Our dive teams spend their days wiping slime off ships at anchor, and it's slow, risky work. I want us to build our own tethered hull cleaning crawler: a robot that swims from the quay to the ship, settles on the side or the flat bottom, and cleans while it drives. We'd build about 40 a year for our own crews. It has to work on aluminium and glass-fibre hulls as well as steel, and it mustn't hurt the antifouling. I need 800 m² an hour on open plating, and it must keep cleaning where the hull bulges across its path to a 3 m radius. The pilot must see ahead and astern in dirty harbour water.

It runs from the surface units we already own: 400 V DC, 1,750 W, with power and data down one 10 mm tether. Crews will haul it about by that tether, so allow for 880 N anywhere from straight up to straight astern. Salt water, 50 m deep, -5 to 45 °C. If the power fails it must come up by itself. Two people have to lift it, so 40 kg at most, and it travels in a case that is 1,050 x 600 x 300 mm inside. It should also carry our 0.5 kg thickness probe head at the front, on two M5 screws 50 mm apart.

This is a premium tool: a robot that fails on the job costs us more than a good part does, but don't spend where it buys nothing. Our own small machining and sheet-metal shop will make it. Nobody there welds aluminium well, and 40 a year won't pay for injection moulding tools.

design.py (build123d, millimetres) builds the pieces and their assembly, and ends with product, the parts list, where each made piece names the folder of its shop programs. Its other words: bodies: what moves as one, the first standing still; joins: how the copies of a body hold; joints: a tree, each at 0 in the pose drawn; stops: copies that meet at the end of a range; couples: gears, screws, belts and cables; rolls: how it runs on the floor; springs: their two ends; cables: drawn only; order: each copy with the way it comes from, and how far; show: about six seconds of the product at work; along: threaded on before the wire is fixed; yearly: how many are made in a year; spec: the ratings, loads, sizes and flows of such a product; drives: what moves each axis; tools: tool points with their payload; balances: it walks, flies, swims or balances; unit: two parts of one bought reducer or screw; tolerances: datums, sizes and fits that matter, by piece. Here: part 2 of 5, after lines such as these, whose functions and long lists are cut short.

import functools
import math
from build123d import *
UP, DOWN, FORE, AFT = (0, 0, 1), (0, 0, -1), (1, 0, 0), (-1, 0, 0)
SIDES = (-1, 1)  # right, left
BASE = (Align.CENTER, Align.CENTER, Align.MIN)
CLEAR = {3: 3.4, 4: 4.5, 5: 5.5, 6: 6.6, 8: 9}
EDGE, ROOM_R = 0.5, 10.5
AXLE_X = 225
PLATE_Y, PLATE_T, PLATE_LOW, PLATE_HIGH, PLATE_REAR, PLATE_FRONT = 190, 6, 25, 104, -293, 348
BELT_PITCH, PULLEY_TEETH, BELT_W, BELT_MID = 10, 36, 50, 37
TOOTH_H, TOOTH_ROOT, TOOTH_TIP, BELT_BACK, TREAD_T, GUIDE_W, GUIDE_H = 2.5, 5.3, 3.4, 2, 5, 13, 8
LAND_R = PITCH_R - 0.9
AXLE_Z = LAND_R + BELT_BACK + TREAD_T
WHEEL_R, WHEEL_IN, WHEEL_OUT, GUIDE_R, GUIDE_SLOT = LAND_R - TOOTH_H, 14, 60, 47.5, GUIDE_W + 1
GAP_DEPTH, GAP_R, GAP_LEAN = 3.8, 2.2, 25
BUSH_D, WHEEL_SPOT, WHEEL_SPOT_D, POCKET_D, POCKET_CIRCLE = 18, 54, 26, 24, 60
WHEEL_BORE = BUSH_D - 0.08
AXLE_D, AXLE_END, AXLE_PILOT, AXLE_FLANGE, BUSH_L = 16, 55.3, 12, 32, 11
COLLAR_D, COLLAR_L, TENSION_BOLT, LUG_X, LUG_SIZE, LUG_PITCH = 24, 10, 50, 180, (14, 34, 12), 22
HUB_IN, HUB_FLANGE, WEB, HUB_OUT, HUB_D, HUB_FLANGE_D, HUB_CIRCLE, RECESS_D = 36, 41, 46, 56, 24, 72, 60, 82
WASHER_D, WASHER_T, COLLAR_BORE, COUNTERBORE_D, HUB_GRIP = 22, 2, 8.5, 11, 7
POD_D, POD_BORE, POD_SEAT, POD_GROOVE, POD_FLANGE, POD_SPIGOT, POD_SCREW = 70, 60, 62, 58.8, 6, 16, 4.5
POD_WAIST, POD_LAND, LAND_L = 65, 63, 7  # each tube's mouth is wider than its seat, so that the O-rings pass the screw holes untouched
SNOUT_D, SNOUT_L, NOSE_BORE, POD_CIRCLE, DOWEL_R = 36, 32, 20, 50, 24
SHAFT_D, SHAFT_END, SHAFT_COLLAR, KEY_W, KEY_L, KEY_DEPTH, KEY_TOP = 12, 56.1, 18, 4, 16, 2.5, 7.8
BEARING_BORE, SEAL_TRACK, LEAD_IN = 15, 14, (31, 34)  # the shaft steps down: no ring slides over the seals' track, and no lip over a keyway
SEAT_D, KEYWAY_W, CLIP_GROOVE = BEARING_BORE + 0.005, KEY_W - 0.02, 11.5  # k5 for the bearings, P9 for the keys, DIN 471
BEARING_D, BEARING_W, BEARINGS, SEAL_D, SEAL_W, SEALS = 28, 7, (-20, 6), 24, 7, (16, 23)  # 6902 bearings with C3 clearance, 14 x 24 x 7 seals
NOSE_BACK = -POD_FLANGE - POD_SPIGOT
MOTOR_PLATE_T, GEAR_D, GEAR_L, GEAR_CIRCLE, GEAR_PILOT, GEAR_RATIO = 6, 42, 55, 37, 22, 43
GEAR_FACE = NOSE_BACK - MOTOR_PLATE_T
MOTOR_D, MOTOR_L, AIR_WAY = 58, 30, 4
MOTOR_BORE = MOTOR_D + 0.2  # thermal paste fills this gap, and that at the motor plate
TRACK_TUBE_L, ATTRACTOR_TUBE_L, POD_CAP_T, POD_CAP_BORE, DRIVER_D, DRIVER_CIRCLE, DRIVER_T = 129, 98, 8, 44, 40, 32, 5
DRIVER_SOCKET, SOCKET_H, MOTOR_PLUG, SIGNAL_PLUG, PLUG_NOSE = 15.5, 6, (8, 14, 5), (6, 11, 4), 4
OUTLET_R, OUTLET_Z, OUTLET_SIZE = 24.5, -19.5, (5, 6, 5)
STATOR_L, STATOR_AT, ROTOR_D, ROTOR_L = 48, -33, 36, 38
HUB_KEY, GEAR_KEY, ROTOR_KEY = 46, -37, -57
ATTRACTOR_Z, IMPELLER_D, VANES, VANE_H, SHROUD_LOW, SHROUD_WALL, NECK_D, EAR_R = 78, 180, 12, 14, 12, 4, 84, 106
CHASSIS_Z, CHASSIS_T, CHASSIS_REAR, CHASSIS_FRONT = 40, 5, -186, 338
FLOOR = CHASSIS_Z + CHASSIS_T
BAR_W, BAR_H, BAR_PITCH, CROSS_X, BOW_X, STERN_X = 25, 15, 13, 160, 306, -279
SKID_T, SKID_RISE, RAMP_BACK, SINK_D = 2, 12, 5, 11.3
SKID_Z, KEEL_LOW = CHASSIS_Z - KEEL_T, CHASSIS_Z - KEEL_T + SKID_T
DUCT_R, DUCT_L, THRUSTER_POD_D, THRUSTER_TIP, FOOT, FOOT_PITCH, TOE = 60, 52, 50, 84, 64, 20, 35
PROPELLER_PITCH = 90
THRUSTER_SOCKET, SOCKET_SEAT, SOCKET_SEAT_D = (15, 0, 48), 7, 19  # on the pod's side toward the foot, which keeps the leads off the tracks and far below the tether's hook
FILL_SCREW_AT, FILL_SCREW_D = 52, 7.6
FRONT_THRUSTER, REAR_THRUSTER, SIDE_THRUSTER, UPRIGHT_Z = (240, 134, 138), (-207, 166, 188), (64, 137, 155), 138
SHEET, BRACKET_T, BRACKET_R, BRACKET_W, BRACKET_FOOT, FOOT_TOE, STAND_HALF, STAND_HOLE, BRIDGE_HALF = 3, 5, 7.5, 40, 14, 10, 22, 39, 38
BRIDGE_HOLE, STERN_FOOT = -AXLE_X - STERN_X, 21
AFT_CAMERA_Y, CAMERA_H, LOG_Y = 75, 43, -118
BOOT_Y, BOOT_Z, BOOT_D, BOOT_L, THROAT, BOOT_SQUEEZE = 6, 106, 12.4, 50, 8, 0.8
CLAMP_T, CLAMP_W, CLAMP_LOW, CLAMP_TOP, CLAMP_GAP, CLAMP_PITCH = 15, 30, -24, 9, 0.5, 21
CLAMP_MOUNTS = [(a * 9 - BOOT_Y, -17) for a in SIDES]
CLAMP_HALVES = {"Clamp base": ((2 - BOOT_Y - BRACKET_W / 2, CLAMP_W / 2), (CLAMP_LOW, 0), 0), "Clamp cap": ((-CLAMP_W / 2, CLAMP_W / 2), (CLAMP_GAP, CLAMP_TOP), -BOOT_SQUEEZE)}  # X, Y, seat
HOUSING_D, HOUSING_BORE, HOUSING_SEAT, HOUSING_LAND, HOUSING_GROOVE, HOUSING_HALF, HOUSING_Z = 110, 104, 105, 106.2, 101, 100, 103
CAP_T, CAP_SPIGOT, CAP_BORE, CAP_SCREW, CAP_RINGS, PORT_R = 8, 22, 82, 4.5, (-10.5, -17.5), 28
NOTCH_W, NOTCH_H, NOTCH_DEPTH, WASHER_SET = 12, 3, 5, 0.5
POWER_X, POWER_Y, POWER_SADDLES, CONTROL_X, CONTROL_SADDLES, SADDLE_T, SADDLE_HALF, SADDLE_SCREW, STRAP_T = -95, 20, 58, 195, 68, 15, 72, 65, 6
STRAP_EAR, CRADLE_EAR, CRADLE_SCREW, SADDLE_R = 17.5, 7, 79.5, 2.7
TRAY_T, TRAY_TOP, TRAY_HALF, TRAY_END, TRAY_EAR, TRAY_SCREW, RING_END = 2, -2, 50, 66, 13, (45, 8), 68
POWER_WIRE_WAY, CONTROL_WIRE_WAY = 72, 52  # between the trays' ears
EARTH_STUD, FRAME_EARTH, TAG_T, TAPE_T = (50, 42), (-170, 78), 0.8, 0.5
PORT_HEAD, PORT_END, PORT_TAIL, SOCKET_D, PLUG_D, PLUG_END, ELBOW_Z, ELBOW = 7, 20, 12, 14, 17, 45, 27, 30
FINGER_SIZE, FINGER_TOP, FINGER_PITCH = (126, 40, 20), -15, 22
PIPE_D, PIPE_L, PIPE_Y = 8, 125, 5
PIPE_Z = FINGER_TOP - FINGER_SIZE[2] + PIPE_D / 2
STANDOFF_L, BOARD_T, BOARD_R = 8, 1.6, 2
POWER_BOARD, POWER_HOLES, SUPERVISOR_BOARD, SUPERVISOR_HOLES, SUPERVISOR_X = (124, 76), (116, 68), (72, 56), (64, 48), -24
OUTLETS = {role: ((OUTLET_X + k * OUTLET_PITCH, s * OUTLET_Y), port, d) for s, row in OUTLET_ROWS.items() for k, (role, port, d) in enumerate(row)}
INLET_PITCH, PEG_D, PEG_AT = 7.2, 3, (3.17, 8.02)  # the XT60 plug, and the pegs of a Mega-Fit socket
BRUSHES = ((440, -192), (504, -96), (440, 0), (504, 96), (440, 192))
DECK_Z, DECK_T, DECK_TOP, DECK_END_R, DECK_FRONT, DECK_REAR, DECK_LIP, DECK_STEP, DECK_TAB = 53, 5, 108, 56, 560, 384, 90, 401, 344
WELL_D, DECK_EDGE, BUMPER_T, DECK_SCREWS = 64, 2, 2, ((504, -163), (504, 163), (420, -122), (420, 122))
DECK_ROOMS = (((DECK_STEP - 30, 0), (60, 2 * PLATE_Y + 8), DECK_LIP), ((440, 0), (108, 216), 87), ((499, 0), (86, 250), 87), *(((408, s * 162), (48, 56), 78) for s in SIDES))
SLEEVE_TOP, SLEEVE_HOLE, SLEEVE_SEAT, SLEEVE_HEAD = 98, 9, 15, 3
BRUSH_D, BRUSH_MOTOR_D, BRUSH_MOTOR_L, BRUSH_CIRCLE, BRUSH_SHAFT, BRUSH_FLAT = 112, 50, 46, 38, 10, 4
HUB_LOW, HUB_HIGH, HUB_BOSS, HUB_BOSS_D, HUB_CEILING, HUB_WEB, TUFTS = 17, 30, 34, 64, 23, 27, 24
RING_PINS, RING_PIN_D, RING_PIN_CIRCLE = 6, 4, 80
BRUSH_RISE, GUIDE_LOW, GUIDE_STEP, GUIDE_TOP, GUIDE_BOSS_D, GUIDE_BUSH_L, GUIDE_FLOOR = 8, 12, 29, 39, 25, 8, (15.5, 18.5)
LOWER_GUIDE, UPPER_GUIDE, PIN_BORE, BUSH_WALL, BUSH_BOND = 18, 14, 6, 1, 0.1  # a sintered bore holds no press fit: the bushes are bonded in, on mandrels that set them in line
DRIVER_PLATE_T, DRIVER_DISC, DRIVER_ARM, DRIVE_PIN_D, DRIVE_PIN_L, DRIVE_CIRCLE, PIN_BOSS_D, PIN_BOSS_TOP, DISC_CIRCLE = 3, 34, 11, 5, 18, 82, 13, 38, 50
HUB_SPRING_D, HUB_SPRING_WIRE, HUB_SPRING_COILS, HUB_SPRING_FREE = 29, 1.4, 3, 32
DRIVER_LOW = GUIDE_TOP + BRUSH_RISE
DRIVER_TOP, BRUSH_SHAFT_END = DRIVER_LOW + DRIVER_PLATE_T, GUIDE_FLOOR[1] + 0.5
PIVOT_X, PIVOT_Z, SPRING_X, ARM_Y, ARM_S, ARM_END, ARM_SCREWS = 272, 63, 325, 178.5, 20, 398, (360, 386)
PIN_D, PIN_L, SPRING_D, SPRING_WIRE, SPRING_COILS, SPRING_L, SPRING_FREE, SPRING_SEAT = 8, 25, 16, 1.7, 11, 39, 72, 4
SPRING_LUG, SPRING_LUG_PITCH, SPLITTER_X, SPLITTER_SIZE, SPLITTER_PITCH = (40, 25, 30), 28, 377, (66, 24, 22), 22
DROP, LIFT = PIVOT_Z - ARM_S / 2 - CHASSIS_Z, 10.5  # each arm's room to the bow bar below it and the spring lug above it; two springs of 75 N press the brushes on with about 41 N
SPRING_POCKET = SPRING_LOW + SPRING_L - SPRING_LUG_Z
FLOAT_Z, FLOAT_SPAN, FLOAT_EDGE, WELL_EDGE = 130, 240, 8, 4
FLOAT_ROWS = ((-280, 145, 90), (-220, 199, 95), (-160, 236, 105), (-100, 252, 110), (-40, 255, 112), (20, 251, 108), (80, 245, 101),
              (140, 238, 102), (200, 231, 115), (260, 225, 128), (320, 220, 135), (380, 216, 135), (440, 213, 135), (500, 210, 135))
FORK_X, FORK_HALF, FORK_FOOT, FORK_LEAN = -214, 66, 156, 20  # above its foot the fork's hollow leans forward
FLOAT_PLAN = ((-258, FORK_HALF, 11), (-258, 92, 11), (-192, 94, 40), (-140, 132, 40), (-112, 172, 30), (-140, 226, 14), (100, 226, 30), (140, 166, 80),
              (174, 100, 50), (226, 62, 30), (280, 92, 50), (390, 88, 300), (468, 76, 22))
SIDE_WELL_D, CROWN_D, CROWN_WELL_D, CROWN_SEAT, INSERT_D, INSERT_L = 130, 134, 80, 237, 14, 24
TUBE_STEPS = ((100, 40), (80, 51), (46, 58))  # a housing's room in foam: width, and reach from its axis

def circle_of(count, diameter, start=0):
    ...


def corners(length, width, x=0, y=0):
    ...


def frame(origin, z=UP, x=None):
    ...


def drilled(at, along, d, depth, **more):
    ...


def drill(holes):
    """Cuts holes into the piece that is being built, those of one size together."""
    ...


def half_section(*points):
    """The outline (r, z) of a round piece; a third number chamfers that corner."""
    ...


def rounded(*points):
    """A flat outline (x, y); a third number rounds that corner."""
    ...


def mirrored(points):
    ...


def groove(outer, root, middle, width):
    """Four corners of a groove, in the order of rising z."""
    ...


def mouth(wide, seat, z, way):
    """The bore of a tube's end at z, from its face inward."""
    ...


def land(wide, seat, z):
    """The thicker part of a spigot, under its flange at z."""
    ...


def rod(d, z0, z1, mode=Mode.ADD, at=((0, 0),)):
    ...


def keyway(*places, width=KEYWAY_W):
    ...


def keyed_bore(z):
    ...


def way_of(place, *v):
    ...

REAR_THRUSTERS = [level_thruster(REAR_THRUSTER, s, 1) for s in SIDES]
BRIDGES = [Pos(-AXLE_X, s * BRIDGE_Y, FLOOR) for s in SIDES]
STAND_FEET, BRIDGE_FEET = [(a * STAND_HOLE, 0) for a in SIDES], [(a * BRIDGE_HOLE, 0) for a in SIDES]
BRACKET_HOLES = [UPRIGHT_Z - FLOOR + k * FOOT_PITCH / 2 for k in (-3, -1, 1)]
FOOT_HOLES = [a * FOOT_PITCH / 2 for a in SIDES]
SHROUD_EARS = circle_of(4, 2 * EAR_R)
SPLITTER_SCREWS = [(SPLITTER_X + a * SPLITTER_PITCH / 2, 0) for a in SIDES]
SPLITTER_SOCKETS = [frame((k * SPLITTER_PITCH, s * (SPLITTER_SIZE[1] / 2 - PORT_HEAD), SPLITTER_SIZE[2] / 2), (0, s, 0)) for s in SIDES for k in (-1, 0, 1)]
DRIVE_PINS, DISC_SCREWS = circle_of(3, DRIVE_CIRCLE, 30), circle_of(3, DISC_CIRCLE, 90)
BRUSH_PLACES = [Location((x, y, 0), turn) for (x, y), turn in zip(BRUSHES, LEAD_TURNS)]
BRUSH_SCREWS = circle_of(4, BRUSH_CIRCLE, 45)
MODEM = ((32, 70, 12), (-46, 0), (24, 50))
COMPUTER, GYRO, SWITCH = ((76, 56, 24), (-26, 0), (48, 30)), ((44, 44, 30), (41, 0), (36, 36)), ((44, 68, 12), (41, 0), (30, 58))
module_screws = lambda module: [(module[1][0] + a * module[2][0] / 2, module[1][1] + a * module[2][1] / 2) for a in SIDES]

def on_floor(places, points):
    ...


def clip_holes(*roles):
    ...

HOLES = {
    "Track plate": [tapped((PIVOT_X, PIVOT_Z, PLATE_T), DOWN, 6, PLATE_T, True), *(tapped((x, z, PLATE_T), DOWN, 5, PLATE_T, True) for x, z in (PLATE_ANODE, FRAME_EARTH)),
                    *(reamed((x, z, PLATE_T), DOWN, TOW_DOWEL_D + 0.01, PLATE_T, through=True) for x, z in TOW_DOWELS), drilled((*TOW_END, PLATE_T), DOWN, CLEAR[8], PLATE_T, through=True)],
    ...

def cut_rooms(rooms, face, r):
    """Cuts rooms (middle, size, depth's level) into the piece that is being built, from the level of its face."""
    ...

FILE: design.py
# Tracks

def make_wheel():
    with BuildPart() as part:
        revolve(half_section((WHEEL_BORE / 2, WHEEL_IN, EDGE), (WHEEL_R, WHEEL_IN, 1), *groove(2 * WHEEL_R, 2 * GUIDE_R, BELT_MID, GUIDE_SLOT), (WHEEL_R, WHEEL_OUT, 1),
                             (WHEEL_SPOT_D / 2, WHEEL_OUT, EDGE), (WHEEL_SPOT_D / 2, WHEEL_SPOT), (WHEEL_BORE / 2, WHEEL_SPOT, EDGE)))
        rod(POCKET_D, WHEEL_IN, WHEEL_SPOT, Mode.SUBTRACT, circle_of(6, POCKET_CIRCLE))
    return part.part


def tooth_gap():
    """One gap of the T10 pulley, on the +X side; its root is round."""
    centre, lean = LAND_R - GAP_DEPTH + GAP_R, math.radians(GAP_LEAN)
    foot = (centre - GAP_R * math.sin(lean), GAP_R * math.cos(lean))
    top = (LAND_R + 1, foot[1] + (LAND_R + 1 - foot[0]) * math.tan(lean))
    with BuildSketch() as gap:
        with BuildLine():
            Polyline(foot, top, (top[0], -top[1]), (foot[0], -foot[1]))
            ThreePointArc((foot[0], -foot[1]), (centre - GAP_R, 0), foot)
        make_face()
    return gap.sketch


def make_drive_pulley():
    gap = tooth_gap()
    with BuildPart() as part:
        revolve(half_section((RECESS_D / 2, WHEEL_IN, EDGE), (LAND_R, WHEEL_IN, EDGE), *groove(2 * LAND_R, 2 * GUIDE_R, BELT_MID, GUIDE_SLOT), (LAND_R, WHEEL_OUT, EDGE),
                             (HUB_D / 2, WHEEL_OUT, EDGE), (HUB_D / 2, WEB, EDGE), (RECESS_D / 2, WEB)))
        with BuildSketch(Plane.XY.offset(WHEEL_IN)):
            with PolarLocations(0, PULLEY_TEETH):
                add(gap)
        extrude(amount=WHEEL_OUT - WHEEL_IN, mode=Mode.SUBTRACT)
        with Locations(*[(x, y, WHEEL_OUT) for x, y in circle_of(4, HUB_CIRCLE, 45)]):
            CounterBoreHole(CLEAR[5] / 2, COUNTERBORE_D / 2, WHEEL_OUT - WEB - HUB_GRIP, WHEEL_OUT - WEB)
    return part.part


def make_drive_hub():
    r = HUB_D / 2 - 0.03
    with BuildPart() as part:
        revolve(half_section((SHAFT_D / 2 + 0.01, HUB_IN, 0.3), (r, HUB_IN, EDGE), (r, HUB_FLANGE), (HUB_FLANGE_D / 2, HUB_FLANGE, EDGE), (HUB_FLANGE_D / 2, WEB, EDGE), (r, WEB),
                             (r, HUB_OUT, EDGE), (SHAFT_D / 2 + 0.01, HUB_OUT, 0.3)))
        extrude(keyed_bore(HUB_IN), HUB_OUT - HUB_IN, mode=Mode.SUBTRACT)
        drill(HOLES["Drive hub"])
    return part.part


def make_axle():
    with BuildPart() as part:
        revolve(half_section((0, 1), (AXLE_PILOT / 2, 1, EDGE), (AXLE_PILOT / 2, PLATE_T), (AXLE_FLANGE / 2, PLATE_T, EDGE), (AXLE_FLANGE / 2, WHEEL_IN - 1.3, EDGE),
                             (AXLE_D / 2 - 0.04, WHEEL_IN - 1.3), (AXLE_D / 2 - 0.04, AXLE_END, EDGE), (0, AXLE_END)))
        drill(HOLES["Axle"])
    return part.part


def make_ring(bore, outside, length, edge=EDGE):
    with BuildPart() as part:
        revolve(half_section((bore / 2, 0), (outside / 2, 0, edge), (outside / 2, length, edge), (bore / 2, length)))
    return part.part


def make_axle_collar():
    return make_ring(COLLAR_BORE, COLLAR_D, COLLAR_L)


def make_end_washer():
    with BuildPart() as part:
        rod(WASHER_D, 0, WASHER_T)
        Hole(CLEAR[5] / 2)
    return part.part


def make_tension_lug():
    with BuildPart() as part:
        Box(*LUG_SIZE, align=(Align.CENTER, Align.CENTER, Align.MAX))
        drill(HOLES["Tension lug"])
    return part.part


def on_belt(run):
    """The place at this distance along the pitch line from the rearmost point; X points outward."""
    quarter, straight = BELT_PITCH * PULLEY_TEETH / 4, 2 * AXLE_X
    half, run = divmod(run, 2 * quarter + straight)
    turned = min(run, quarter) + max(run - quarter - straight, 0)
    return Rot(0, 0, 180 * half) * Location((-AXLE_X + min(max(run - quarter, 0), straight), 0, 0), 180 + 90 * turned / quarter)


def belt_loop(inner, outer, z):
    with BuildSketch(Plane.XY.offset(z)) as loop:
        SlotCenterToCenter(2 * AXLE_X, 2 * outer)
        SlotCenterToCenter(2 * AXLE_X, 2 * inner, mode=Mode.SUBTRACT)
    return loop.sketch


def make_belt():
    tooth = rounded(*mirrored([(WHEEL_R, TOOTH_TIP / 2), (LAND_R + 0.4, TOOTH_ROOT / 2)]))
    with BuildPart() as part:
        with BuildSketch(Plane.XY.offset(BELT_MID - BELT_W / 2)):
            add(belt_loop(LAND_R, LAND_R + BELT_BACK, 0))
            with Locations(*[on_belt(k * BELT_PITCH) for k in range(PULLEY_TEETH + 4 * AXLE_X // BELT_PITCH)]):
                add(tooth)
        extrude(amount=BELT_W)
        extrude(belt_loop(LAND_R - GUIDE_H, LAND_R + 1, BELT_MID - GUIDE_W / 2), GUIDE_W)  # the tracking rib stands 5.5 deep in the wheels' grooves
    return part.part


def make_tread():
    with BuildPart() as part:
        extrude(belt_loop(LAND_R + BELT_BACK, AXLE_Z, BELT_MID - BELT_W / 2), BELT_W)
    return part.part


# Drive pods

def make_pod_nose():
    spigot, shoulder, seat = POD_SEAT - 0.1, BEARINGS[1] + BEARING_W, BEARING_D / 2 + 0.005  # H7: the outer rings slide in by hand, and the motor plate shuts them in
    with BuildPart() as part:
        revolve(half_section((seat, NOSE_BACK, EDGE), (spigot / 2, NOSE_BACK, EDGE), *groove(spigot, POD_GROOVE, NOSE_BACK + 4, 2.7), *land(POD_LAND, POD_SEAT, -POD_FLANGE),
                             (POD_D / 2, -POD_FLANGE), (POD_D / 2, 0, EDGE), (SNOUT_D / 2, 0), (SNOUT_D / 2, SNOUT_L, 1), (SEAL_D / 2, SNOUT_L, EDGE), (SEAL_D / 2, SEALS[0]),
                             (NOSE_BORE / 2, SEALS[0]), (NOSE_BORE / 2, shoulder), (seat, shoulder)))
        drill(HOLES["Pod nose"])
    return part.part


def make_motor_plate():
    r, spigot = POD_SEAT / 2 - 0.1, BEARING_D / 2 - 0.04
    with BuildPart() as part:
        revolve(half_section((GEAR_PILOT / 2, GEAR_FACE, EDGE), (r, GEAR_FACE, EDGE), (r, NOSE_BACK, EDGE), (spigot, NOSE_BACK), (spigot, BEARINGS[0] - 0.2, 0.3), (GEAR_PILOT / 2, BEARINGS[0] - 0.2)))
        drill(HOLES["Motor plate"])
    return part.part


def make_pod_cap():
    spigot = POD_SEAT - 0.1
    with BuildPart() as part:
        revolve(half_section((0, 0), (POD_CAP_BORE / 2, 0), (POD_CAP_BORE / 2, -POD_SPIGOT, EDGE), (spigot / 2, -POD_SPIGOT, EDGE), *groove(spigot, POD_GROOVE, 4 - POD_SPIGOT, 2.7),
                             *land(POD_LAND, POD_SEAT, 0), (POD_D / 2, 0), (POD_D / 2, POD_CAP_T, 1.5), (0, POD_CAP_T)))
        drill(HOLES["Pod cap"])
    return part.part


def make_pod_tube(name, length, bore):
    """Z = 0 is the end at the nose; the step after the first seat holds the motor plate."""
    seat, step = POD_SEAT / 2, POD_SPIGOT + MOTOR_PLATE_T + 0.2
    with BuildPart() as part:
        revolve(half_section(*mouth(POD_LAND, POD_SEAT, 0, 1)[::-1], (POD_D / 2, 0, 0.3), (POD_D / 2, step + 1), (POD_WAIST / 2, step + 7), (POD_WAIST / 2, length - POD_SPIGOT - 8),
                             (POD_D / 2, length - POD_SPIGOT - 2), (POD_D / 2, length, 0.3), *mouth(POD_LAND, POD_SEAT, length, -1), (seat, length - POD_SPIGOT - 1), *bore(step), (seat, step)))
        drill(HOLES[name])
    return part.part


def make_track_pod_tube():
    """Closes round the motor, which it cools; a groove lets the air past it."""
    end, motor = TRACK_TUBE_L - POD_SPIGOT - 1, GEAR_L - GEAR_FACE - POD_FLANGE
    with BuildPart() as part:
        add(make_pod_tube("Track pod tube", TRACK_TUBE_L, lambda step: [(MOTOR_BORE / 2, end), (MOTOR_BORE / 2, motor), (POD_BORE / 2, motor - 3), (POD_BORE / 2, step)]))
        Box(POD_BORE / 2 - 0.1, AIR_WAY, TRACK_TUBE_L, align=(Align.MIN, Align.CENTER, Align.MIN), mode=Mode.SUBTRACT)
    return part.part


def make_attractor_tube():
    stop = -STATOR_AT - POD_FLANGE
    return make_pod_tube("Attractor tube", ATTRACTOR_TUBE_L, lambda step: [(POD_BORE / 2, ATTRACTOR_TUBE_L - POD_SPIGOT - 1, EDGE), (POD_BORE / 2, stop), (POD_BORE / 2 - 1, stop), (POD_BORE / 2 - 1, step)])


def make_shaft(name, key):
    r, seat, start, collar, shoulder = SHAFT_D / 2, SEAT_D / 2, key - KEY_L / 2 - 2, BEARINGS[0] + BEARING_W, BEARINGS[1] + BEARING_W
    with BuildPart() as part:
        revolve(half_section((0, start), (r, start, EDGE), (r, BEARINGS[0]), (seat, BEARINGS[0], 0.3), (seat, collar), (SHAFT_COLLAR / 2, collar), (SHAFT_COLLAR / 2, BEARINGS[1]),
                             (seat, BEARINGS[1]), (seat, shoulder), (SEAL_TRACK / 2, shoulder + 1), (SEAL_TRACK / 2, LEAD_IN[0]), (r, LEAD_IN[1]),
                             *groove(SHAFT_D, CLIP_GROOVE, HUB_IN - 0.55, 1.1), (r, SHAFT_END, EDGE), (0, SHAFT_END)))
        extrude(keyway(key, HUB_KEY), KEY_W, mode=Mode.SUBTRACT)  # DIN 6885 keyways
        drill(HOLES[name])
    return part.part


def make_track_shaft():
    return make_shaft("Track shaft", GEAR_KEY)


def make_attractor_shaft():
    return make_shaft("Attractor shaft", ROTOR_KEY)


def make_key():
    with BuildPart() as part:
        extrude(keyway(0, width=KEY_W), KEY_W)
    return part.part


def make_lip_seal():
    with BuildPart() as part:
        revolve(half_section((8, 0), (SEAL_D / 2 + 0.1, 0, EDGE), (SEAL_D / 2 + 0.1, SEAL_W), (10.5, SEAL_W), (10.5, 1.5), (9, 1.5), (9, 6), (SEAL_TRACK / 2, 6), (SEAL_TRACK / 2, 4.5), (8, 3)))
    return part.part


GEAR_BACK = GEAR_FACE - GEAR_L


def make_gearhead_case():
    with BuildPart() as part:
        revolve(half_section((4, GEAR_BACK), (GEAR_D / 2, GEAR_BACK, EDGE), (GEAR_D / 2, GEAR_FACE, EDGE), (GEAR_PILOT / 2 - 0.02, GEAR_FACE), (GEAR_PILOT / 2 - 0.02, GEAR_FACE + 2),
                             (9.55, GEAR_FACE + 2), (9.55, GEAR_FACE - 21), (17, GEAR_FACE - 21), (17, GEAR_BACK + 4), (4, GEAR_BACK + 4)))
        rod(3, GEAR_FACE - 8, GEAR_FACE, Mode.SUBTRACT, circle_of(4, GEAR_CIRCLE, 45))
    return part.part


def make_gearhead_output():
    with BuildPart() as part:
        rod(19, GEAR_FACE - 21.2, GEAR_FACE + 1)
        rod(33, GEAR_BACK + 4.2, GEAR_FACE - 21.2)
        extrude(keyed_bore(GEAR_FACE - 20), 21, mode=Mode.SUBTRACT)
        rod(8, GEAR_BACK, GEAR_BACK + 14, Mode.SUBTRACT)
    return part.part


def lead_outlets(back, tube):
    """Adds the outlets of the phases and of the Hall loom to the back of the stator that is being built; tube: the length of its pod's tube."""
    low = -POD_FLANGE - tube - OUTLET_Z - OUTLET_SIZE[2] / 2
    with Locations(*[(a * OUTLET_R, 0, low) for a in SIDES]):
        Box(*OUTLET_SIZE[:2], back + 2 - low, align=BASE)


def make_track_stator():
    end = GEAR_BACK - MOTOR_L
    with BuildPart() as part:
        revolve(half_section((0, end), (MOTOR_D / 2, end, 2), (MOTOR_D / 2, GEAR_BACK, 1), (3.55, GEAR_BACK), (3.55, GEAR_BACK - 5), (16.5, GEAR_BACK - 5), (16.5, end + 5), (0, end + 5)))
        lead_outlets(end, TRACK_TUBE_L)
    return part.part


def make_track_rotor():
    with BuildPart() as part:
        rod(32, GEAR_BACK - MOTOR_L + 5.2, GEAR_BACK - 5.2)
        rod(7, GEAR_BACK - 6, GEAR_BACK + 13)
    return part.part


def make_attractor_stator():
    low = STATOR_AT - STATOR_L
    with BuildPart() as part:
        revolve(half_section((20, low), (27, low, 2), (27, low + 5), (POD_BORE / 2 - 0.03, low + 5), (POD_BORE / 2 - 0.03, STATOR_AT), (27, STATOR_AT), (27, STATOR_AT + 4, 2),
                             (20, STATOR_AT + 4), (20, STATOR_AT), (ROTOR_D / 2 + 0.6, STATOR_AT), (ROTOR_D / 2 + 0.6, low + 5), (20, low + 5)))
        lead_outlets(low, ATTRACTOR_TUBE_L)
    return part.part


def make_attractor_rotor():
    with BuildPart() as part:
        rod(ROTOR_D, STATOR_AT - 2 - ROTOR_L, STATOR_AT - 2)
        extrude(keyed_bore(STATOR_AT - 2 - ROTOR_L), ROTOR_L, mode=Mode.SUBTRACT)
    return part.part


def plug_nose(size):
    """The section of a board plug's nose, and of its socket; one bevelled corner keys it."""
    x, y = size[0] / 2 - 1, size[1] / 2 - 1
    return rounded((-x, -y), (x, -y), (x, y - 1.5), (x - 1.5, y), (-x, y))


def make_board_plug(size):
    with BuildPart() as part:
        Box(*size, align=BASE)
        extrude(plug_nose(size), PLUG_NOSE, dir=DOWN)
    return part.part


def cut_socket(place, size):
    extrude(place * plug_nose(size), PLUG_NOSE, dir=way_of(place, *DOWN), mode=Mode.SUBTRACT)


DRIVER_SOCKETS = [(frame((a * DRIVER_SOCKET, 0, -DRIVER_T - SOCKET_H), DOWN), size) for a, size in zip(SIDES, (SIGNAL_PLUG, MOTOR_PLUG))]


def make_motor_driver():
    """Sits on the cap's inner face, which cools it; the supply comes through its middle."""
    with BuildPart() as part:
        rod(DRIVER_D, -DRIVER_T, 0)
        for place, size in DRIVER_SOCKETS:
            with Locations(place):
                Box(*size[:2], SOCKET_H, align=(Align.CENTER, Align.CENTER, Align.MAX))
            cut_socket(place, size)
        Hole(6.5)
        rod(CLEAR[3], -DRIVER_T, 0, Mode.SUBTRACT, circle_of(2, DRIVER_CIRCLE, 90))
    return part.part


# Attractor

def make_impeller():
    with BuildPart() as part:
        rod(IMPELLER_D, WEB, WEB + 3)
        rod(HUB_FLANGE_D + 4, WEB, WEB + HUB_GRIP)
        with BuildSketch(Plane.XY.offset(WEB + 3)):
            with PolarLocations(HUB_FLANGE_D / 2 + 1, VANES):
                Rectangle((IMPELLER_D - HUB_FLANGE_D) / 2 - 2, 3, align=(Align.MIN, Align.CENTER))
        extrude(amount=VANE_H)
        Hole(HUB_D / 2 + 0.15)
        rod(CLEAR[5], WEB, WEB + HUB_GRIP, Mode.SUBTRACT, circle_of(4, HUB_CIRCLE, 45))
    return part.part


def make_shroud():
    inner, neck, roof = IMPELLER_D / 2 + 3, NECK_D / 2, CHASSIS_Z - SHROUD_WALL
    with BuildPart() as part:
        revolve(half_section((inner, SHROUD_LOW, 1), (inner + SHROUD_WALL, SHROUD_LOW, 1), (inner + SHROUD_WALL, CHASSIS_Z), (neck, CHASSIS_Z), (neck, ATTRACTOR_Z, 3), (SNOUT_D / 2 + 0.2, ATTRACTOR_Z, EDGE),
                             (SNOUT_D / 2 + 0.2, ATTRACTOR_Z - PLATE_T), (neck - SHROUD_WALL, ATTRACTOR_Z - PLATE_T), (neck - SHROUD_WALL, roof), (inner, roof)))
        with BuildSketch(Plane.XY.offset(CHASSIS_Z - 7)):
            with PolarLocations(EAR_R - 4, 4):
                RectangleRounded(24, 20, 6)
            Circle(inner + 1, mode=Mode.SUBTRACT)
            with Locations(*SHROUD_EARS):
                Circle(CLEAR[5] / 2, mode=Mode.SUBTRACT)
        extrude(amount=7)
        rod(7, CHASSIS_Z - 1.5, CHASSIS_Z, Mode.SUBTRACT, [*((POWER_X + CRADLE_SCREW, s * POWER_SADDLES) for s in SIDES), *clip_holes("side right", "side left")])  # room under the screws of cradles and clips
        rod(CLEAR[5], ATTRACTOR_Z - PLATE_T, ATTRACTOR_Z, Mode.SUBTRACT, circle_of(4, POD_CIRCLE, 45))
    return part.part


# Thrusters and their brackets

POD_SOCKET, FILL_SCREW = frame(THRUSTER_SOCKET, FORE), frame((0, 1 - THRUSTER_POD_D / 2, FILL_SCREW_AT), (0, -1, 0))


def make_thruster():
    half, pod = DUCT_L / 2, THRUSTER_POD_D / 2
    with BuildPart() as part:
        with BuildSketch(Plane.XZ):
            with BuildLine():
                ThreePointArc((DUCT_R, half - 4), (DUCT_R - 3, half), (DUCT_R - 7, half - 4))
                Polyline((DUCT_R - 7, half - 4), (DUCT_R - 8, 4), (DUCT_R - 7, -half), (DUCT_R - 4, -half), (DUCT_R, 0), (DUCT_R, half - 4))
            make_face()
            with BuildLine():
                Polyline((pod, THRUSTER_TIP - 18), (pod, 22), (16, 8), (4.05, 8), (4.05, 30), (0, 30), (0, THRUSTER_TIP), (7, THRUSTER_TIP))
                RadiusArc((7, THRUSTER_TIP), (pod, THRUSTER_TIP - 18), 18)
            make_face()
        revolve()
        with BuildSketch(Plane.XY.offset(13)):
            with PolarLocations(18, 4):
                Rectangle(DUCT_R - 22, 3, align=(Align.MIN, Align.CENTER))
        extrude(amount=10)
        with BuildSketch(Plane.YZ.offset(FOOT)):
            RectangleRounded(18, FOOT_PITCH + 14, 5)
        extrude(amount=-10)
        with Locations(POD_SOCKET * Pos(0, 0, SOCKET_SEAT)):
            Cylinder(SOCKET_SEAT_D / 2, 5, align=BASE, mode=Mode.SUBTRACT)
            Cylinder(SOCKET_D / 2, PORT_END - SOCKET_SEAT, align=BASE)
        with Locations(FILL_SCREW):
            Cylinder(FILL_SCREW_D / 2 + 0.5, 2, align=BASE, mode=Mode.SUBTRACT)
        drill([*(drilled((FOOT, 0, z), AFT, 5, 8.5) for z in FOOT_HOLES), drilled(FILL_SCREW.position, (0, 1, 0), 4, 5)])
    return part.part


def make_propeller(hand):
    with BuildPart() as blade:
        for r, chord in ((10, 14), (24, 27), (38, 33), (48, 24)):
            with BuildSketch(Plane.YZ.offset(r)):
                with Locations(Location((0, -6), hand * math.degrees(math.atan2(PROPELLER_PITCH, 2 * math.pi * r)))):
                    Polygon(*((chord * u, v) for u, v in ((-0.5, -0.3), (-0.2, -1.2), (0.2, -1.2), (0.5, -0.3), (0.5, 0.3), (0.2, 1.2), (-0.2, 1.2), (-0.5, 0.3))), align=None)
        loft()
    with BuildPart() as part:
        revolve(half_section((0, -26), (8, -25), (15, -18), (15, 7), (4, 7), (4, 29), (0, 29)))
        with PolarLocations(0, 3, 60):
            add(blade.part)
    return part.part


def sheet_section(points, t=SHEET, r=SHEET):
    """The section in XZ of sheet whose one face runs through these corners; the metal lies to the left. Bends have the inner radius r."""
    ways = [(Vector(b) - Vector(a)).normalized() for a, b in zip(points, points[1:])]
    near, far = [], []
    for k, p in enumerate(points):
        before, after = ways[max(k - 1, 0)], ways[min(k, len(ways) - 1)]
        turn = round(before.cross(after).Z)
        q = Vector(p) + Vector(UP).cross(before + after) * t / (1 + before.dot(after))
        near.append((*p, r + t * (turn > 0)) if turn else p)
        far.append((q.X, q.Y, r + t * (turn < 0)) if turn else (q.X, q.Y))
    return Plane.XZ * rounded(*near, *reversed(far))


def hat_line(half, height, hole):
    return [(-hole - FOOT_TOE, 0), (-half, 0), (-half, height - SHEET), (half, height - SHEET), (half, 0), (hole + FOOT_TOE, 0)]


def angle_line(top, foot):
    return [(-BRACKET_T, top), (-BRACKET_T, 0), (foot + FOOT_TOE, 0)]


def make_hat(line, feet):
    """A hat section with a clinch nut's hole in each foot."""
    with BuildPart() as part:
        extrude(sheet_section(line), BRACKET_W / 2 - 2, both=True)
        ends = part.edges().filter_by(Axis.Z).group_by(Axis.X)
        fillet(ends[0] + ends[-1], 4)
        rod(6.4, 0, SHEET, Mode.SUBTRACT, feet)
    return part.part


STAND_H, BRIDGE_H = FRONT_THRUSTER[2] - FOOT - FLOOR, REAR_THRUSTER[2] - FOOT - FLOOR
STAND_LINE, CAMERA_LINE, BRIDGE_LINE = hat_line(STAND_HALF, STAND_H, STAND_HOLE), hat_line(STAND_HALF, CAMERA_H, STAND_HOLE), hat_line(BRIDGE_HALF, BRIDGE_H, BRIDGE_HOLE)
STERN_LINE, SIDE_LINE = angle_line(BRACKET_HOLES[-1] + 9, STERN_FOOT), angle_line(SIDE_THRUSTER[2] - FLOOR + FOOT_PITCH, BRACKET_FOOT)
TRAY_LINE = [(CAP_SPIGOT - HOUSING_HALF, TRAY_EAR), (CAP_SPIGOT - HOUSING_HALF, TRAY_TOP - TRAY_T), (TRAY_END, TRAY_TOP - TRAY_T)]
BRIDGE_HOLES = [tuple((bridge.inverse() * thruster * Pos(FOOT, 0, z)).position)[:2] for bridge, thruster in zip(BRIDGES, REAR_THRUSTERS) for z in FOOT_HOLES]


def make_stand(line, high):
    with BuildPart() as part:
        add(make_hat(line, STAND_FEET))
        rod(CLEAR[5], high - SHEET, high, Mode.SUBTRACT, [(0, y) for y in FOOT_HOLES])
    return part.part


def make_thruster_stand():
    return make_stand(STAND_LINE, STAND_H)


def make_camera_stand():
    return make_stand(CAMERA_LINE, CAMERA_H)


def make_thruster_bridge():
    """Straddles a track pod; cut for either side, with a keyhole for the supply lead in both legs, and holes for the clamp's clinch nuts in the aft one."""
    with BuildPart() as part:
        add(make_hat(BRIDGE_LINE, BRIDGE_FEET))
        rod(CLEAR[5], BRIDGE_H - SHEET, BRIDGE_H, Mode.SUBTRACT, BRIDGE_HOLES)
        with BuildSketch(Plane.YZ):
            with Locations((BOOT_Y, BOOT_Z - FLOOR)):
                Circle(BOOT_D / 2)
                Rectangle(BRACKET_W, THROAT, align=(Align.MIN, Align.CENTER))
        extrude(amount=BRIDGE_HOLE, both=True, mode=Mode.SUBTRACT)
        drill([drilled((-BRIDGE_HALF, BOOT_Y + y, BOOT_Z - FLOOR + z), AFT, 6.4, SHEET) for y, z in CLAMP_MOUNTS])
    return part.part


def make_clamp_half(name):
    """X runs across the robot and Y up, from the lead's axis."""
    (x0, x1), (y0, y1), seat = CLAMP_HALVES[name]
    with BuildPart() as part:
        with Locations((x0, y0, 0)):
            Box(x1 - x0, y1 - y0, CLAMP_T, align=Align.MIN)
        rod(BOOT_D, 0, CLAMP_T, Mode.SUBTRACT, [(0, seat)])
        drill(HOLES[name])
    return part.part


def make_clamp_base():
    return make_clamp_half("Clamp base")


def make_clamp_cap():
    return make_clamp_half("Clamp cap")

def make_angle(line):
    with BuildPart() as part:
        extrude(sheet_section(line, BRACKET_T, BRACKET_R), BRACKET_W / 2, both=True)
        fillet(part.edges().filter_by(Axis.X).group_by(Axis.Z)[-1] + part.edges().filter_by(Axis.Z).group_by(Axis.X)[-1], 4)
    return part.part


def make_stern_bracket():
    with BuildPart() as part:
        add(make_angle(STERN_LINE))
        drill([*HOLES["Stern bracket"], *(drilled((0, 0, z), AFT, CLEAR[5], BRACKET_T) for z in BRACKET_HOLES)])
    return part.part


def make_side_bracket():
    with BuildPart() as part:
        add(make_angle(SIDE_LINE))
        drill([*HOLES["Side bracket"], *(drilled((0, 0, SIDE_THRUSTER[2] - FLOOR + z), AFT, CLEAR[5], BRACKET_T) for z in FOOT_HOLES)])
    return part.part


# Electronics housings

def make_housing_tube():
    seat, step = HOUSING_SEAT / 2, HOUSING_HALF - CAP_SPIGOT - 1
    with BuildPart() as part:
        revolve(half_section(*mirrored([(HOUSING_BORE / 2, 1 - step), (seat, -step), *mouth(HOUSING_LAND, HOUSING_SEAT, -HOUSING_HALF, 1)[::-1], (HOUSING_D / 2, -HOUSING_HALF, 0.3)])))
        drill(HOLES["Housing tube"])
    return part.part


def pry_notch(s):
    """Takes a screwdriver's blade, between the cap's flange and the tube's end."""
    with BuildSketch(Plane.XZ.offset(-s * (HOUSING_D / 2 - NOTCH_DEPTH))) as notch:
        with Locations((0, NOTCH_H / 2 - 0.5)):
            SlotOverall(NOTCH_W, NOTCH_H + 1)
    return notch.sketch


def make_cap(name):
    spigot = HOUSING_SEAT - 0.1
    with BuildPart() as part:
        revolve(half_section((0, 0), (CAP_BORE / 2, 0), (CAP_BORE / 2, -CAP_SPIGOT, EDGE), (spigot / 2, -CAP_SPIGOT, EDGE), *groove(spigot, HOUSING_GROOVE, CAP_RINGS[1], 3.2),
                             *groove(spigot, HOUSING_GROOVE, CAP_RINGS[0], 3.2), *land(HOUSING_LAND, HOUSING_SEAT, 0), (HOUSING_D / 2, 0), (HOUSING_D / 2, CAP_T, 1.5), (0, CAP_T)))
        for s in SIDES:
            extrude(pry_notch(s), NOTCH_DEPTH, dir=(0, s, 0), mode=Mode.SUBTRACT)
        drill(HOLES[name])
    return part.part


def make_power_cap():
    return make_cap("Power cap")


def make_supply_cap():
    return make_cap("Supply cap")


def make_control_cap():
    return make_cap("Control cap")


def make_sensor_cap():
    return make_cap("Sensor cap")


def make_cradle():
    low, toe = FLOOR - HOUSING_Z, CRADLE_SCREW + 6
    half = [(SADDLE_HALF, -1), (SADDLE_HALF, low + CRADLE_EAR, SADDLE_R), (toe, low + CRADLE_EAR), (toe, low)]
    with BuildPart() as part:
        with BuildSketch():
            add(rounded(*half, *((-p[0], *p[1:]) for p in reversed(half))))
            Circle(HOUSING_D / 2, mode=Mode.SUBTRACT)
        extrude(amount=SADDLE_T)
        drill(HOLES["Cradle"])
    return part.part


def make_strap():
    """Closes on the tube with 1 mm left to the cradle."""
    with BuildPart() as part:
        with BuildSketch() as outline:
            Circle(HOUSING_D / 2 + STRAP_T)
            Rectangle(2 * SADDLE_HALF, 2 * STRAP_EAR)
            split(bisect_by=Plane.ZX)
            fillet([v for v in outline.vertices() if v.Y > 1 and abs(v.X) < SADDLE_HALF - 1], SADDLE_R)
            Circle(HOUSING_D / 2, mode=Mode.SUBTRACT)
        extrude(amount=SADDLE_T)
        drill(HOLES["Strap"])
    return part.part


def make_tray(wire_way, standoffs, modules):
    root, low = TRAY_LINE[1]
    with BuildPart() as part:
        extrude(sheet_section(TRAY_LINE, TRAY_T, TRAY_T), TRAY_HALF, both=True)
        with BuildSketch(Plane.XY.offset(low)):  # way for the wires
            with Locations((root, 0)):
                RectangleRounded(2 * (-TRAY_END - root), wire_way, 3)
        extrude(amount=TRAY_EAR - low, mode=Mode.SUBTRACT)
        fillet(part.edges().filter_by(Axis.X).group_by(Axis.Z)[-1] + part.edges().filter_by(Axis.Z).group_by(Axis.X)[-1], 3)
        drill([drilled((root, s * TRAY_SCREW[0], TRAY_SCREW[1]), FORE, CLEAR[3], TRAY_T) for s in SIDES])
        rod(4.2, low, TRAY_TOP, Mode.SUBTRACT, standoffs)
        rod(CLEAR[3], low, TRAY_TOP, Mode.SUBTRACT, [p for module in modules for p in module_screws(module)])
    return part.part


def make_power_tray():
    with BuildPart() as part:
        add(make_tray(POWER_WIRE_WAY, corners(*POWER_HOLES), (MODEM,)))
        rod(4, TRAY_TOP - TRAY_T, TRAY_TOP, Mode.SUBTRACT, [EARTH_STUD])
    return part.part


def make_control_tray():
    """Leads the modules' heat through its ears into the cap, and radiates it to the tube."""
    return make_tray(CONTROL_WIRE_WAY, corners(*SUPERVISOR_HOLES, SUPERVISOR_X), (COMPUTER, GYRO, SWITCH))


def make_tray_ring():
    """Carries a tray's free end in the tube."""
    with BuildPart() as part:
        with BuildSketch(Plane.YZ.offset(RING_END - 6)):
            Circle(HOUSING_BORE / 2 - 0.3)
            Circle(HOUSING_BORE / 2 - 6, mode=Mode.SUBTRACT)
        extrude(amount=6)
        with Locations((TRAY_END, 0, TRAY_TOP - TRAY_T / 2)):
            Box(8, 2 * TRAY_HALF + 0.6, TRAY_T + 0.4, align=(Align.MAX, Align.CENTER, Align.CENTER), mode=Mode.SUBTRACT)
    return part.part


def make_cold_finger():
    """Bolted between the converter and the supply cap, with paste on both bare faces, and two heat pipes glued into its underside.
    In still water 70 W raise the converter's base plate by 37 K at its hottest, to 82 C at the most; its cut-out is at 105 C."""
    with BuildPart() as part:
        with Locations((HOUSING_HALF, 0, FINGER_TOP)):
            Box(*FINGER_SIZE, align=(Align.MAX, Align.CENTER, Align.MAX))
        with BuildSketch(Plane.YZ.offset(HOUSING_HALF)):
            with Locations(*[(s * PIPE_Y, PIPE_Z - PIPE_D / 2) for s in SIDES]):
                SlotCenterToCenter(PIPE_D, PIPE_D, rotation=90)
        extrude(amount=-FINGER_SIZE[0], mode=Mode.SUBTRACT)
        drill(HOLES["Cold finger"])
    return part.part


def make_board(size, holes):
    with BuildPart() as part:
        with BuildSketch():
            RectangleRounded(*size, BOARD_R)
            with Locations(*corners(*holes)):
                Circle(1.6, mode=Mode.SUBTRACT)
        extrude(amount=BOARD_T)
    return part.part


def make_power_board():
    with BuildPart() as part:
        add(make_board(POWER_BOARD, POWER_HOLES))
        rod(PEG_D, 0, BOARD_T, Mode.SUBTRACT, [(x + math.copysign(PEG_AT[0], y), y + a * PEG_AT[1]) for role, ((x, y), _, _) in OUTLETS.items() if role != "deck" for a in SIDES])
    return part.part


def make_supervisor_board():
    return make_board(SUPERVISOR_BOARD, SUPERVISOR_HOLES)


def module_threads(module, way):
    return [(x - module[1][0], y - module[1][1]) for x, y in module_screws(module)] if way > 0 else [(x - module[1][0], module[1][1] - y) for x, y in module_screws(module)]


def make_module(size, threads, relief=(), sockets=()):
    """A bought module that stands on z = 0 with M3 threads; relief: room for screw heads of the tray's other side."""
    with BuildPart() as part:
        Box(*size, align=BASE)
        chamfer(part.edges().group_by(Axis.Z)[-1], 1)
        rod(3, 0, 6, Mode.SUBTRACT, threads)
        if relief:
            rod(8, 0, 2.5, Mode.SUBTRACT, relief)
        for place in sockets:
            cut_socket(place, SIGNAL_PLUG)
    return part.part


def make_penetrator(bore, end=PORT_END):
    """M10 x 1.5, with a face seal under its head; without a bore it is a socket, a sensor or a vent."""
    with BuildPart() as part:
        with BuildSketch():
            RegularPolygon(8, 6, major_radius=False)
        extrude(amount=PORT_HEAD)
        rod(10, -PORT_TAIL, 0)
        rod(SOCKET_D, PORT_HEAD, end)
        chamfer(part.edges().group_by(Axis.Z)[-1], 1)
        if bore:
            Hole(bore / 2)
    return part.part


def make_plug(angled=False):
    """Its sleeve screws on to a socket, whose origin it shares."""
    r, mouth = PLUG_D / 2, PORT_HEAD + 2
    back = [(r, ELBOW_Z + 7, 1), (0, ELBOW_Z + 7)] if angled else [(r, PORT_END + 8), (r - 2, PORT_END + 8), (5, PLUG_END), (0, PLUG_END)]
    with BuildPart() as part:
        revolve(half_section((0, PORT_END), (SOCKET_D / 2, PORT_END), (SOCKET_D / 2, mouth), (r, mouth, EDGE), *back))
        if angled:
            with Locations(frame((0, 0, ELBOW_Z), FORE)):
                Cone(5.8, 5, ELBOW, align=BASE)
    return part.part


# Brush deck

def swing(reach, gap):
    """The degrees until an arm meets an edge that lies so far ahead of the pivot, and so far off the arm."""
    return round(math.degrees(math.acos(ARM_S / 2 / math.hypot(reach, ARM_S / 2 + gap)) - math.atan2(reach, ARM_S / 2 + gap)), 1)


DECK_SWING = [-swing(BOW_X + BAR_W / 2 - PIVOT_X, DROP), swing(SPRING_X + SPRING_LUG[0] / 2 - PIVOT_X, LIFT)]


def deck_outline(rear):
    x, y = BRUSHES[-1]
    half = [(rear, PLATE_Y - 2, 5), (DECK_REAR, PLATE_Y - 2, 3)] if rear < DECK_REAR else []
    return rounded(*mirrored([*half, (DECK_REAR, y + DECK_END_R, DECK_END_R), (x + 26, y + DECK_END_R, DECK_END_R), (DECK_FRONT, y - 42, 32)]))


def make_deck_plate():
    with BuildPart() as part:
        with BuildSketch(Plane.XY.offset(DECK_Z)):
            add(deck_outline(DECK_TAB))
            with Locations(*BRUSHES):
                Circle(11, mode=Mode.SUBTRACT)
            with Locations(*on_floor(BRUSH_PLACES, BRUSH_SCREWS)):
                Circle(CLEAR[4] / 2, mode=Mode.SUBTRACT)
            with Locations(*SPLITTER_SCREWS, *[(x, s * ARM_Y) for x in ARM_SCREWS for s in SIDES]):
                Circle(CLEAR[5] / 2, mode=Mode.SUBTRACT)
            with Locations((512, 0)):
                RectangleRounded(66, 110, 15, mode=Mode.SUBTRACT)
            with Locations((416, -70), (416, 70)):
                RectangleRounded(104, 76, 15, mode=Mode.SUBTRACT)
        extrude(amount=DECK_T)
        drill(HOLES["Deck plate"])
    return part.part


def make_deck_housing():
    """Of buoyancy foam, so that the brushes press alike on a ship's side and under its bottom."""
    low = DECK_Z + DECK_T
    with BuildPart() as part:
        extrude(Plane.XY.offset(low) * deck_outline(DECK_REAR), DECK_TOP - low, dir=UP)
        chamfer(part.edges().group_by(Axis.Z)[-1], DECK_EDGE)
        cut_rooms(DECK_ROOMS, low, ROOM_R)
        with Locations(*[(x, y, DECK_TOP) for x, y in BRUSHES]):
            CounterSinkHole(WELL_D / 2, WELL_D / 2 + DECK_EDGE, counter_sink_angle=90)
        with Locations(*[(x, y, DECK_TOP) for x, y in DECK_SCREWS]):
            CounterBoreHole(SLEEVE_HOLE / 2, SLEEVE_SEAT / 2, DECK_TOP - SLEEVE_TOP + SLEEVE_HEAD)
    return part.part


def make_deck_bumper():
    """A plastic band round the front and both ends, glued to the foam; the deck plate's edge backs it."""
    with BuildPart() as part:
        with BuildSketch(Plane.XY.offset(DECK_Z)):
            add(deck_outline(DECK_REAR))
            offset(amount=BUMPER_T)
            add(deck_outline(DECK_REAR), mode=Mode.SUBTRACT)
            with Locations((DECK_REAR, 0)):
                Rectangle(4 * BUMPER_T, 2 * BRUSHES[-1][1], mode=Mode.SUBTRACT)
        extrude(amount=DECK_TOP - DECK_EDGE - DECK_Z, dir=UP)
    return part.part


def make_sleeve(length):
    """Takes a screw's clamping load through foam."""
    r, head = SLEEVE_HOLE / 2 - 0.1, SLEEVE_SEAT / 2 - 0.5
    with BuildPart() as part:
        revolve(half_section((CLEAR[5] / 2, 0), (r, 0, EDGE), (r, length - SLEEVE_HEAD), (head, length - SLEEVE_HEAD), (head, length, EDGE), (CLEAR[5] / 2, length)))
    return part.part


def make_deck_sleeve():
    return make_sleeve(SLEEVE_TOP - DECK_Z - DECK_T)


def make_keel_sleeve():
    """Countersunk, as a button head would stand 0.75 below the skid and score the paint."""
    with BuildPart() as part:
        add(make_sleeve(CHASSIS_Z - KEEL_LOW))
        with Locations(frame((0, 0, CHASSIS_Z - KEEL_LOW), DOWN)):
            Cone(SINK_D / 2, 0, SINK_D / 2, align=BASE, mode=Mode.SUBTRACT)
    return part.part


def make_deck_arm():
    with BuildPart() as part:
        with Locations((-ARM_S / 2, 0, 0)):
            Box(ARM_END - PIVOT_X + ARM_S / 2, ARM_S, ARM_S, align=(Align.MIN, Align.CENTER, Align.CENTER))
        with Locations((DECK_TAB - 1 - PIVOT_X, 0, DECK_Z + DECK_T - PIVOT_Z)):  # the step for the deck plate
            Box(ARM_END - DECK_TAB + 1, ARM_S, ARM_S, align=(Align.MIN, Align.CENTER, Align.MAX), mode=Mode.SUBTRACT)
        rod(SPRING_D + 1, ARM_S / 2 - SPRING_SEAT, ARM_S / 2, Mode.SUBTRACT, [(SPRING_X - PIVOT_X, 0)])
        drill(HOLES["Deck arm"])
    return part.part


def make_spring_lug():
    with BuildPart() as part:
        with Locations((0, PLATE_Y - ARM_Y, 0)):
            Box(*SPRING_LUG, align=(Align.CENTER, Align.MAX, Align.MIN))
        rod(SPRING_D + 2, 0, SPRING_POCKET, Mode.SUBTRACT)
        drill(HOLES["Spring lug"])
    return part.part


def make_spring(d, wire, length):
    with BuildPart() as part:
        rod(d, 0, length)
        Hole(d / 2 - wire)
    return part.part


def make_deck_spring():
    return make_spring(SPRING_D, SPRING_WIRE, SPRING_L)


def make_hub_spring():
    """Its preload of 6.4 N is less than one brush's share of 8.2 N, so that on flat plating the hub rides 3.3 up its sleeve."""
    return make_spring(HUB_SPRING_D, HUB_SPRING_WIRE, DRIVER_LOW - HUB_WEB)


def flatted(z, play):
    with BuildSketch(Plane.XY.offset(z)) as section:
        Circle(BRUSH_SHAFT / 2 + play)
        with Locations((BRUSH_FLAT + play, 0)):
            Rectangle(4, BRUSH_SHAFT, align=(Align.MIN, Align.CENTER), mode=Mode.SUBTRACT)
    return section.sketch


def make_brush_driver():
    """The end screw and the guide sleeve clamp it against the shaft's shoulder."""
    with BuildPart() as part:
        with BuildSketch(Plane.XY.offset(DRIVER_LOW)) as star:
            Circle(DRIVER_DISC / 2)
            with PolarLocations(DRIVE_CIRCLE / 4, len(DRIVE_PINS), 30):
                SlotCenterToCenter(DRIVE_CIRCLE / 2, DRIVER_ARM)
            fillet([v for v in star.vertices() if abs(math.hypot(v.X, v.Y) - DRIVER_DISC / 2) < 0.01 and min(math.dist((v.X, v.Y), p) for p in DRIVE_PINS) < DRIVE_CIRCLE / 3.1], 5)
        extrude(amount=DRIVER_PLATE_T)
        extrude(flatted(DRIVER_LOW, 0.1), DRIVER_PLATE_T, mode=Mode.SUBTRACT)
        drill(HOLES["Brush driver"])
    return part.part


def make_guide_sleeve():
    """Its step is the hub's lower stop."""
    low, high, bore = LOWER_GUIDE / 2 - 0.03, UPPER_GUIDE / 2 - 0.03, BRUSH_SHAFT / 2 + 0.05
    with BuildPart() as part:
        revolve(half_section((bore, GUIDE_LOW), (low, GUIDE_LOW, EDGE), (low, GUIDE_STEP, 0.3), (high, GUIDE_STEP), (high, DRIVER_LOW, EDGE), (bore, DRIVER_LOW), (bore, GUIDE_FLOOR[1]),
                             (CLEAR[5] / 2, GUIDE_FLOOR[1]), (CLEAR[5] / 2, GUIDE_FLOOR[0]), (bore, GUIDE_FLOOR[0])))
    return part.part


def make_bush(bore):
    return make_stepped(bore + 0.04, (bore + 2 * BUSH_WALL, 0, GUIDE_BUSH_L))


def make_brush_hub():
    r, boss, core, seat = BRUSH_D / 2, HUB_BOSS_D / 2, GUIDE_BOSS_D / 2, HUB_SPRING_D / 2 + 0.75
    lower, upper, pin = (bore / 2 + BUSH_WALL + BUSH_BOND for bore in (LOWER_GUIDE, UPPER_GUIDE, PIN_BORE))
    room, neck = LOWER_GUIDE / 2 + 0.4, UPPER_GUIDE / 2 + 0.4
    with BuildPart() as part:
        revolve(half_section((lower, GUIDE_LOW, EDGE), (core, GUIDE_LOW, EDGE), (core, HUB_CEILING), (r - 3, HUB_CEILING), (r - 3, HUB_LOW), (r, HUB_LOW, 1), (r, HUB_HIGH, 2), (r - 10, HUB_HIGH),
                             (r - 13, HUB_WEB), (boss, HUB_WEB), (boss, HUB_BOSS, 1), (seat, HUB_BOSS, EDGE), (seat, HUB_WEB), (core, HUB_WEB), (core, GUIDE_TOP, 1), (upper, GUIDE_TOP, EDGE),
                             (upper, GUIDE_TOP - GUIDE_BUSH_L), (neck, GUIDE_TOP - GUIDE_BUSH_L), (neck, GUIDE_STEP), (room, GUIDE_STEP), (room, GUIDE_LOW + GUIDE_BUSH_L), (lower, GUIDE_LOW + GUIDE_BUSH_L)))
        rod(RING_PIN_D, HUB_CEILING - 1.7, HUB_CEILING, at=circle_of(RING_PINS, RING_PIN_CIRCLE))  # they drive the peg ring
        rod(PIN_BOSS_D, HUB_WEB, PIN_BOSS_TOP, at=DRIVE_PINS)
        rod(2 * pin, PIN_BOSS_TOP - GUIDE_BUSH_L, PIN_BOSS_TOP, Mode.SUBTRACT, DRIVE_PINS)
        rod(PIN_BORE + 0.6, HUB_CEILING, PIN_BOSS_TOP, Mode.SUBTRACT, DRIVE_PINS)
        rod(2.3, HUB_CEILING, HUB_BOSS, Mode.SUBTRACT, DISC_SCREWS)
        with BuildSketch(Plane.XY.offset(HUB_WEB + 0.2)):  # windows through which water and grit leave the rooms behind sleeve and pins
            Rectangle(GUIDE_BOSS_D + 1, 3)
            with PolarLocations(DRIVE_CIRCLE / 2 - 1, len(DRIVE_PINS), 30):
                Rectangle(3, PIN_BOSS_D + 1)
        extrude(amount=1.6, mode=Mode.SUBTRACT)
    return part.part


def leaning(count, r, z, lean, d, length):
    """A ring of round pegs that lean outward and down."""
    with PolarLocations(r, count):
        with Locations(Location((0, 0, z), (0, 180 - lean, 0))):
            Cylinder(d / 2, length, align=BASE)


def make_bristle_disc():
    with BuildPart() as part:
        leaning(TUFTS, 37, HUB_CEILING - 3, 30, 8, 28)
        split(bisect_by=Plane.XY)
        split(bisect_by=Plane.XY.offset(HUB_CEILING - 3), keep=Keep.BOTTOM)
        rod(88, HUB_CEILING - 6, HUB_CEILING - 2)
        rod(70, HUB_CEILING - 3, HUB_CEILING)
        rod(GUIDE_BOSS_D + 1, HUB_LOW, HUB_CEILING, Mode.SUBTRACT)
        rod(CLEAR[3], HUB_LOW, HUB_CEILING, Mode.SUBTRACT, DISC_SCREWS)
    return part.part


def make_peg_ring():
    """The bristle disc squeezes its web by 0.3."""
    with BuildPart() as part:
        leaning(TUFTS, 49, HUB_CEILING - 1, 15, 5, 12)
        rod(BRUSH_D - 6.4, HUB_CEILING - 2.3, HUB_CEILING)
        Hole(35.2)
        rod(RING_PIN_D + 0.2, 0, HUB_CEILING, Mode.SUBTRACT, circle_of(RING_PINS, RING_PIN_CIRCLE))
    return part.part


def make_brush_motor():
    low = DECK_Z + DECK_T
    with BuildPart() as part:
        rod(BRUSH_MOTOR_D, low, low + BRUSH_MOTOR_L)
        chamfer(part.edges().group_by(Axis.Z)[-1], 3)
        rod(BRUSH_MOTOR_D - 16, low + BRUSH_MOTOR_L - 1.5, low + BRUSH_MOTOR_L, Mode.SUBTRACT)  # the sunk end cover
        rod(21.6, DECK_Z, low)
        with Locations(frame((20, 0, low + 11), FORE)):
            Cylinder(5, 11, align=BASE)
        rod(14.1, DECK_Z, low + 30, Mode.SUBTRACT)
        rod(4, low, low + 8, Mode.SUBTRACT, BRUSH_SCREWS)
    return part.part


def make_brush_shaft():
    end = BRUSH_SHAFT_END
    with BuildPart() as part:
        rod(14, DRIVER_TOP, DECK_Z + DECK_T + 29.9)
        extrude(flatted(end, 0), DRIVER_TOP - end)
        rod(5, end, end + 12, Mode.SUBTRACT)
    return part.part


def make_splitter():
    with BuildPart() as part:
        with BuildSketch():
            RectangleRounded(*SPLITTER_SIZE[:2], 3)
        extrude(amount=SPLITTER_SIZE[2])
        with Locations(*SPLITTER_SOCKETS):
            Cylinder(SOCKET_D / 2, PORT_END, align=BASE)
        rod(5, 0, 8.5, Mode.SUBTRACT, [(x - SPLITTER_X, y) for x, y in SPLITTER_SCREWS])
    return part.part


# Float

@functools.cache
def float_top():
    """The solid under the float's curved top."""
    with BuildPart() as top:
        for x, crown, fall in FLOAT_ROWS:
            with BuildSketch(Plane.YZ.offset(x)):
                with BuildLine():
                    Bezier((-FLOAT_SPAN, crown - fall), (0, crown + fall), (FLOAT_SPAN, crown - fall))
                    Polyline((FLOAT_SPAN, crown - fall), (FLOAT_SPAN, 0), (-FLOAT_SPAN, 0), (-FLOAT_SPAN, crown - fall))
                make_face()
        loft()
    return top.part


def float_plan():
    with BuildSketch() as plan:
        add(rounded(*mirrored([(FORK_X, FORK_HALF), *FLOAT_PLAN])))
        with Locations((FORK_X, 0)):
            Circle(FORK_HALF, mode=Mode.SUBTRACT)
    return plan.sketch


# Rooms in the float's underside: middle, size and ceiling
FLOAT_ROOMS = [*(((POWER_X, POWER_Y), (width, 232), HOUSING_Z + reach) for width, reach in TUBE_STEPS), *(((POWER_X, a * POWER_SADDLES), (118, 24), 166) for a in SIDES),
               *(((CONTROL_X, 0), (232, width), HOUSING_Z + reach) for width, reach in TUBE_STEPS), *(((CONTROL_X + a * CONTROL_SADDLES, 0), (24, 118), 166) for a in SIDES),
               ((CONTROL_X, 0), (290, 44), 144), ((76, -8), (56, 60), 147), ((385, 0), (200, 118), 188), ((368, 0), (150, 146), 184), ((0, -47), (24, 32), CROWN_SEAT + 1), ((CONTROL_X, 0), (232, 124), 141),
               *(((SIDE_THRUSTER[0] - FOOT + 2, s * SIDE_THRUSTER[1]), (24, 52), 180) for s in SIDES),
               ((-99, -118), (90, 68), 146), ((-143, -30), (28, 164), 149),  # leads of the power housing
               *(((-98, s * 190), (24, 110), 141) for s in SIDES)]  # the notch in each shoulder lets air and warm water out from the housing's ends
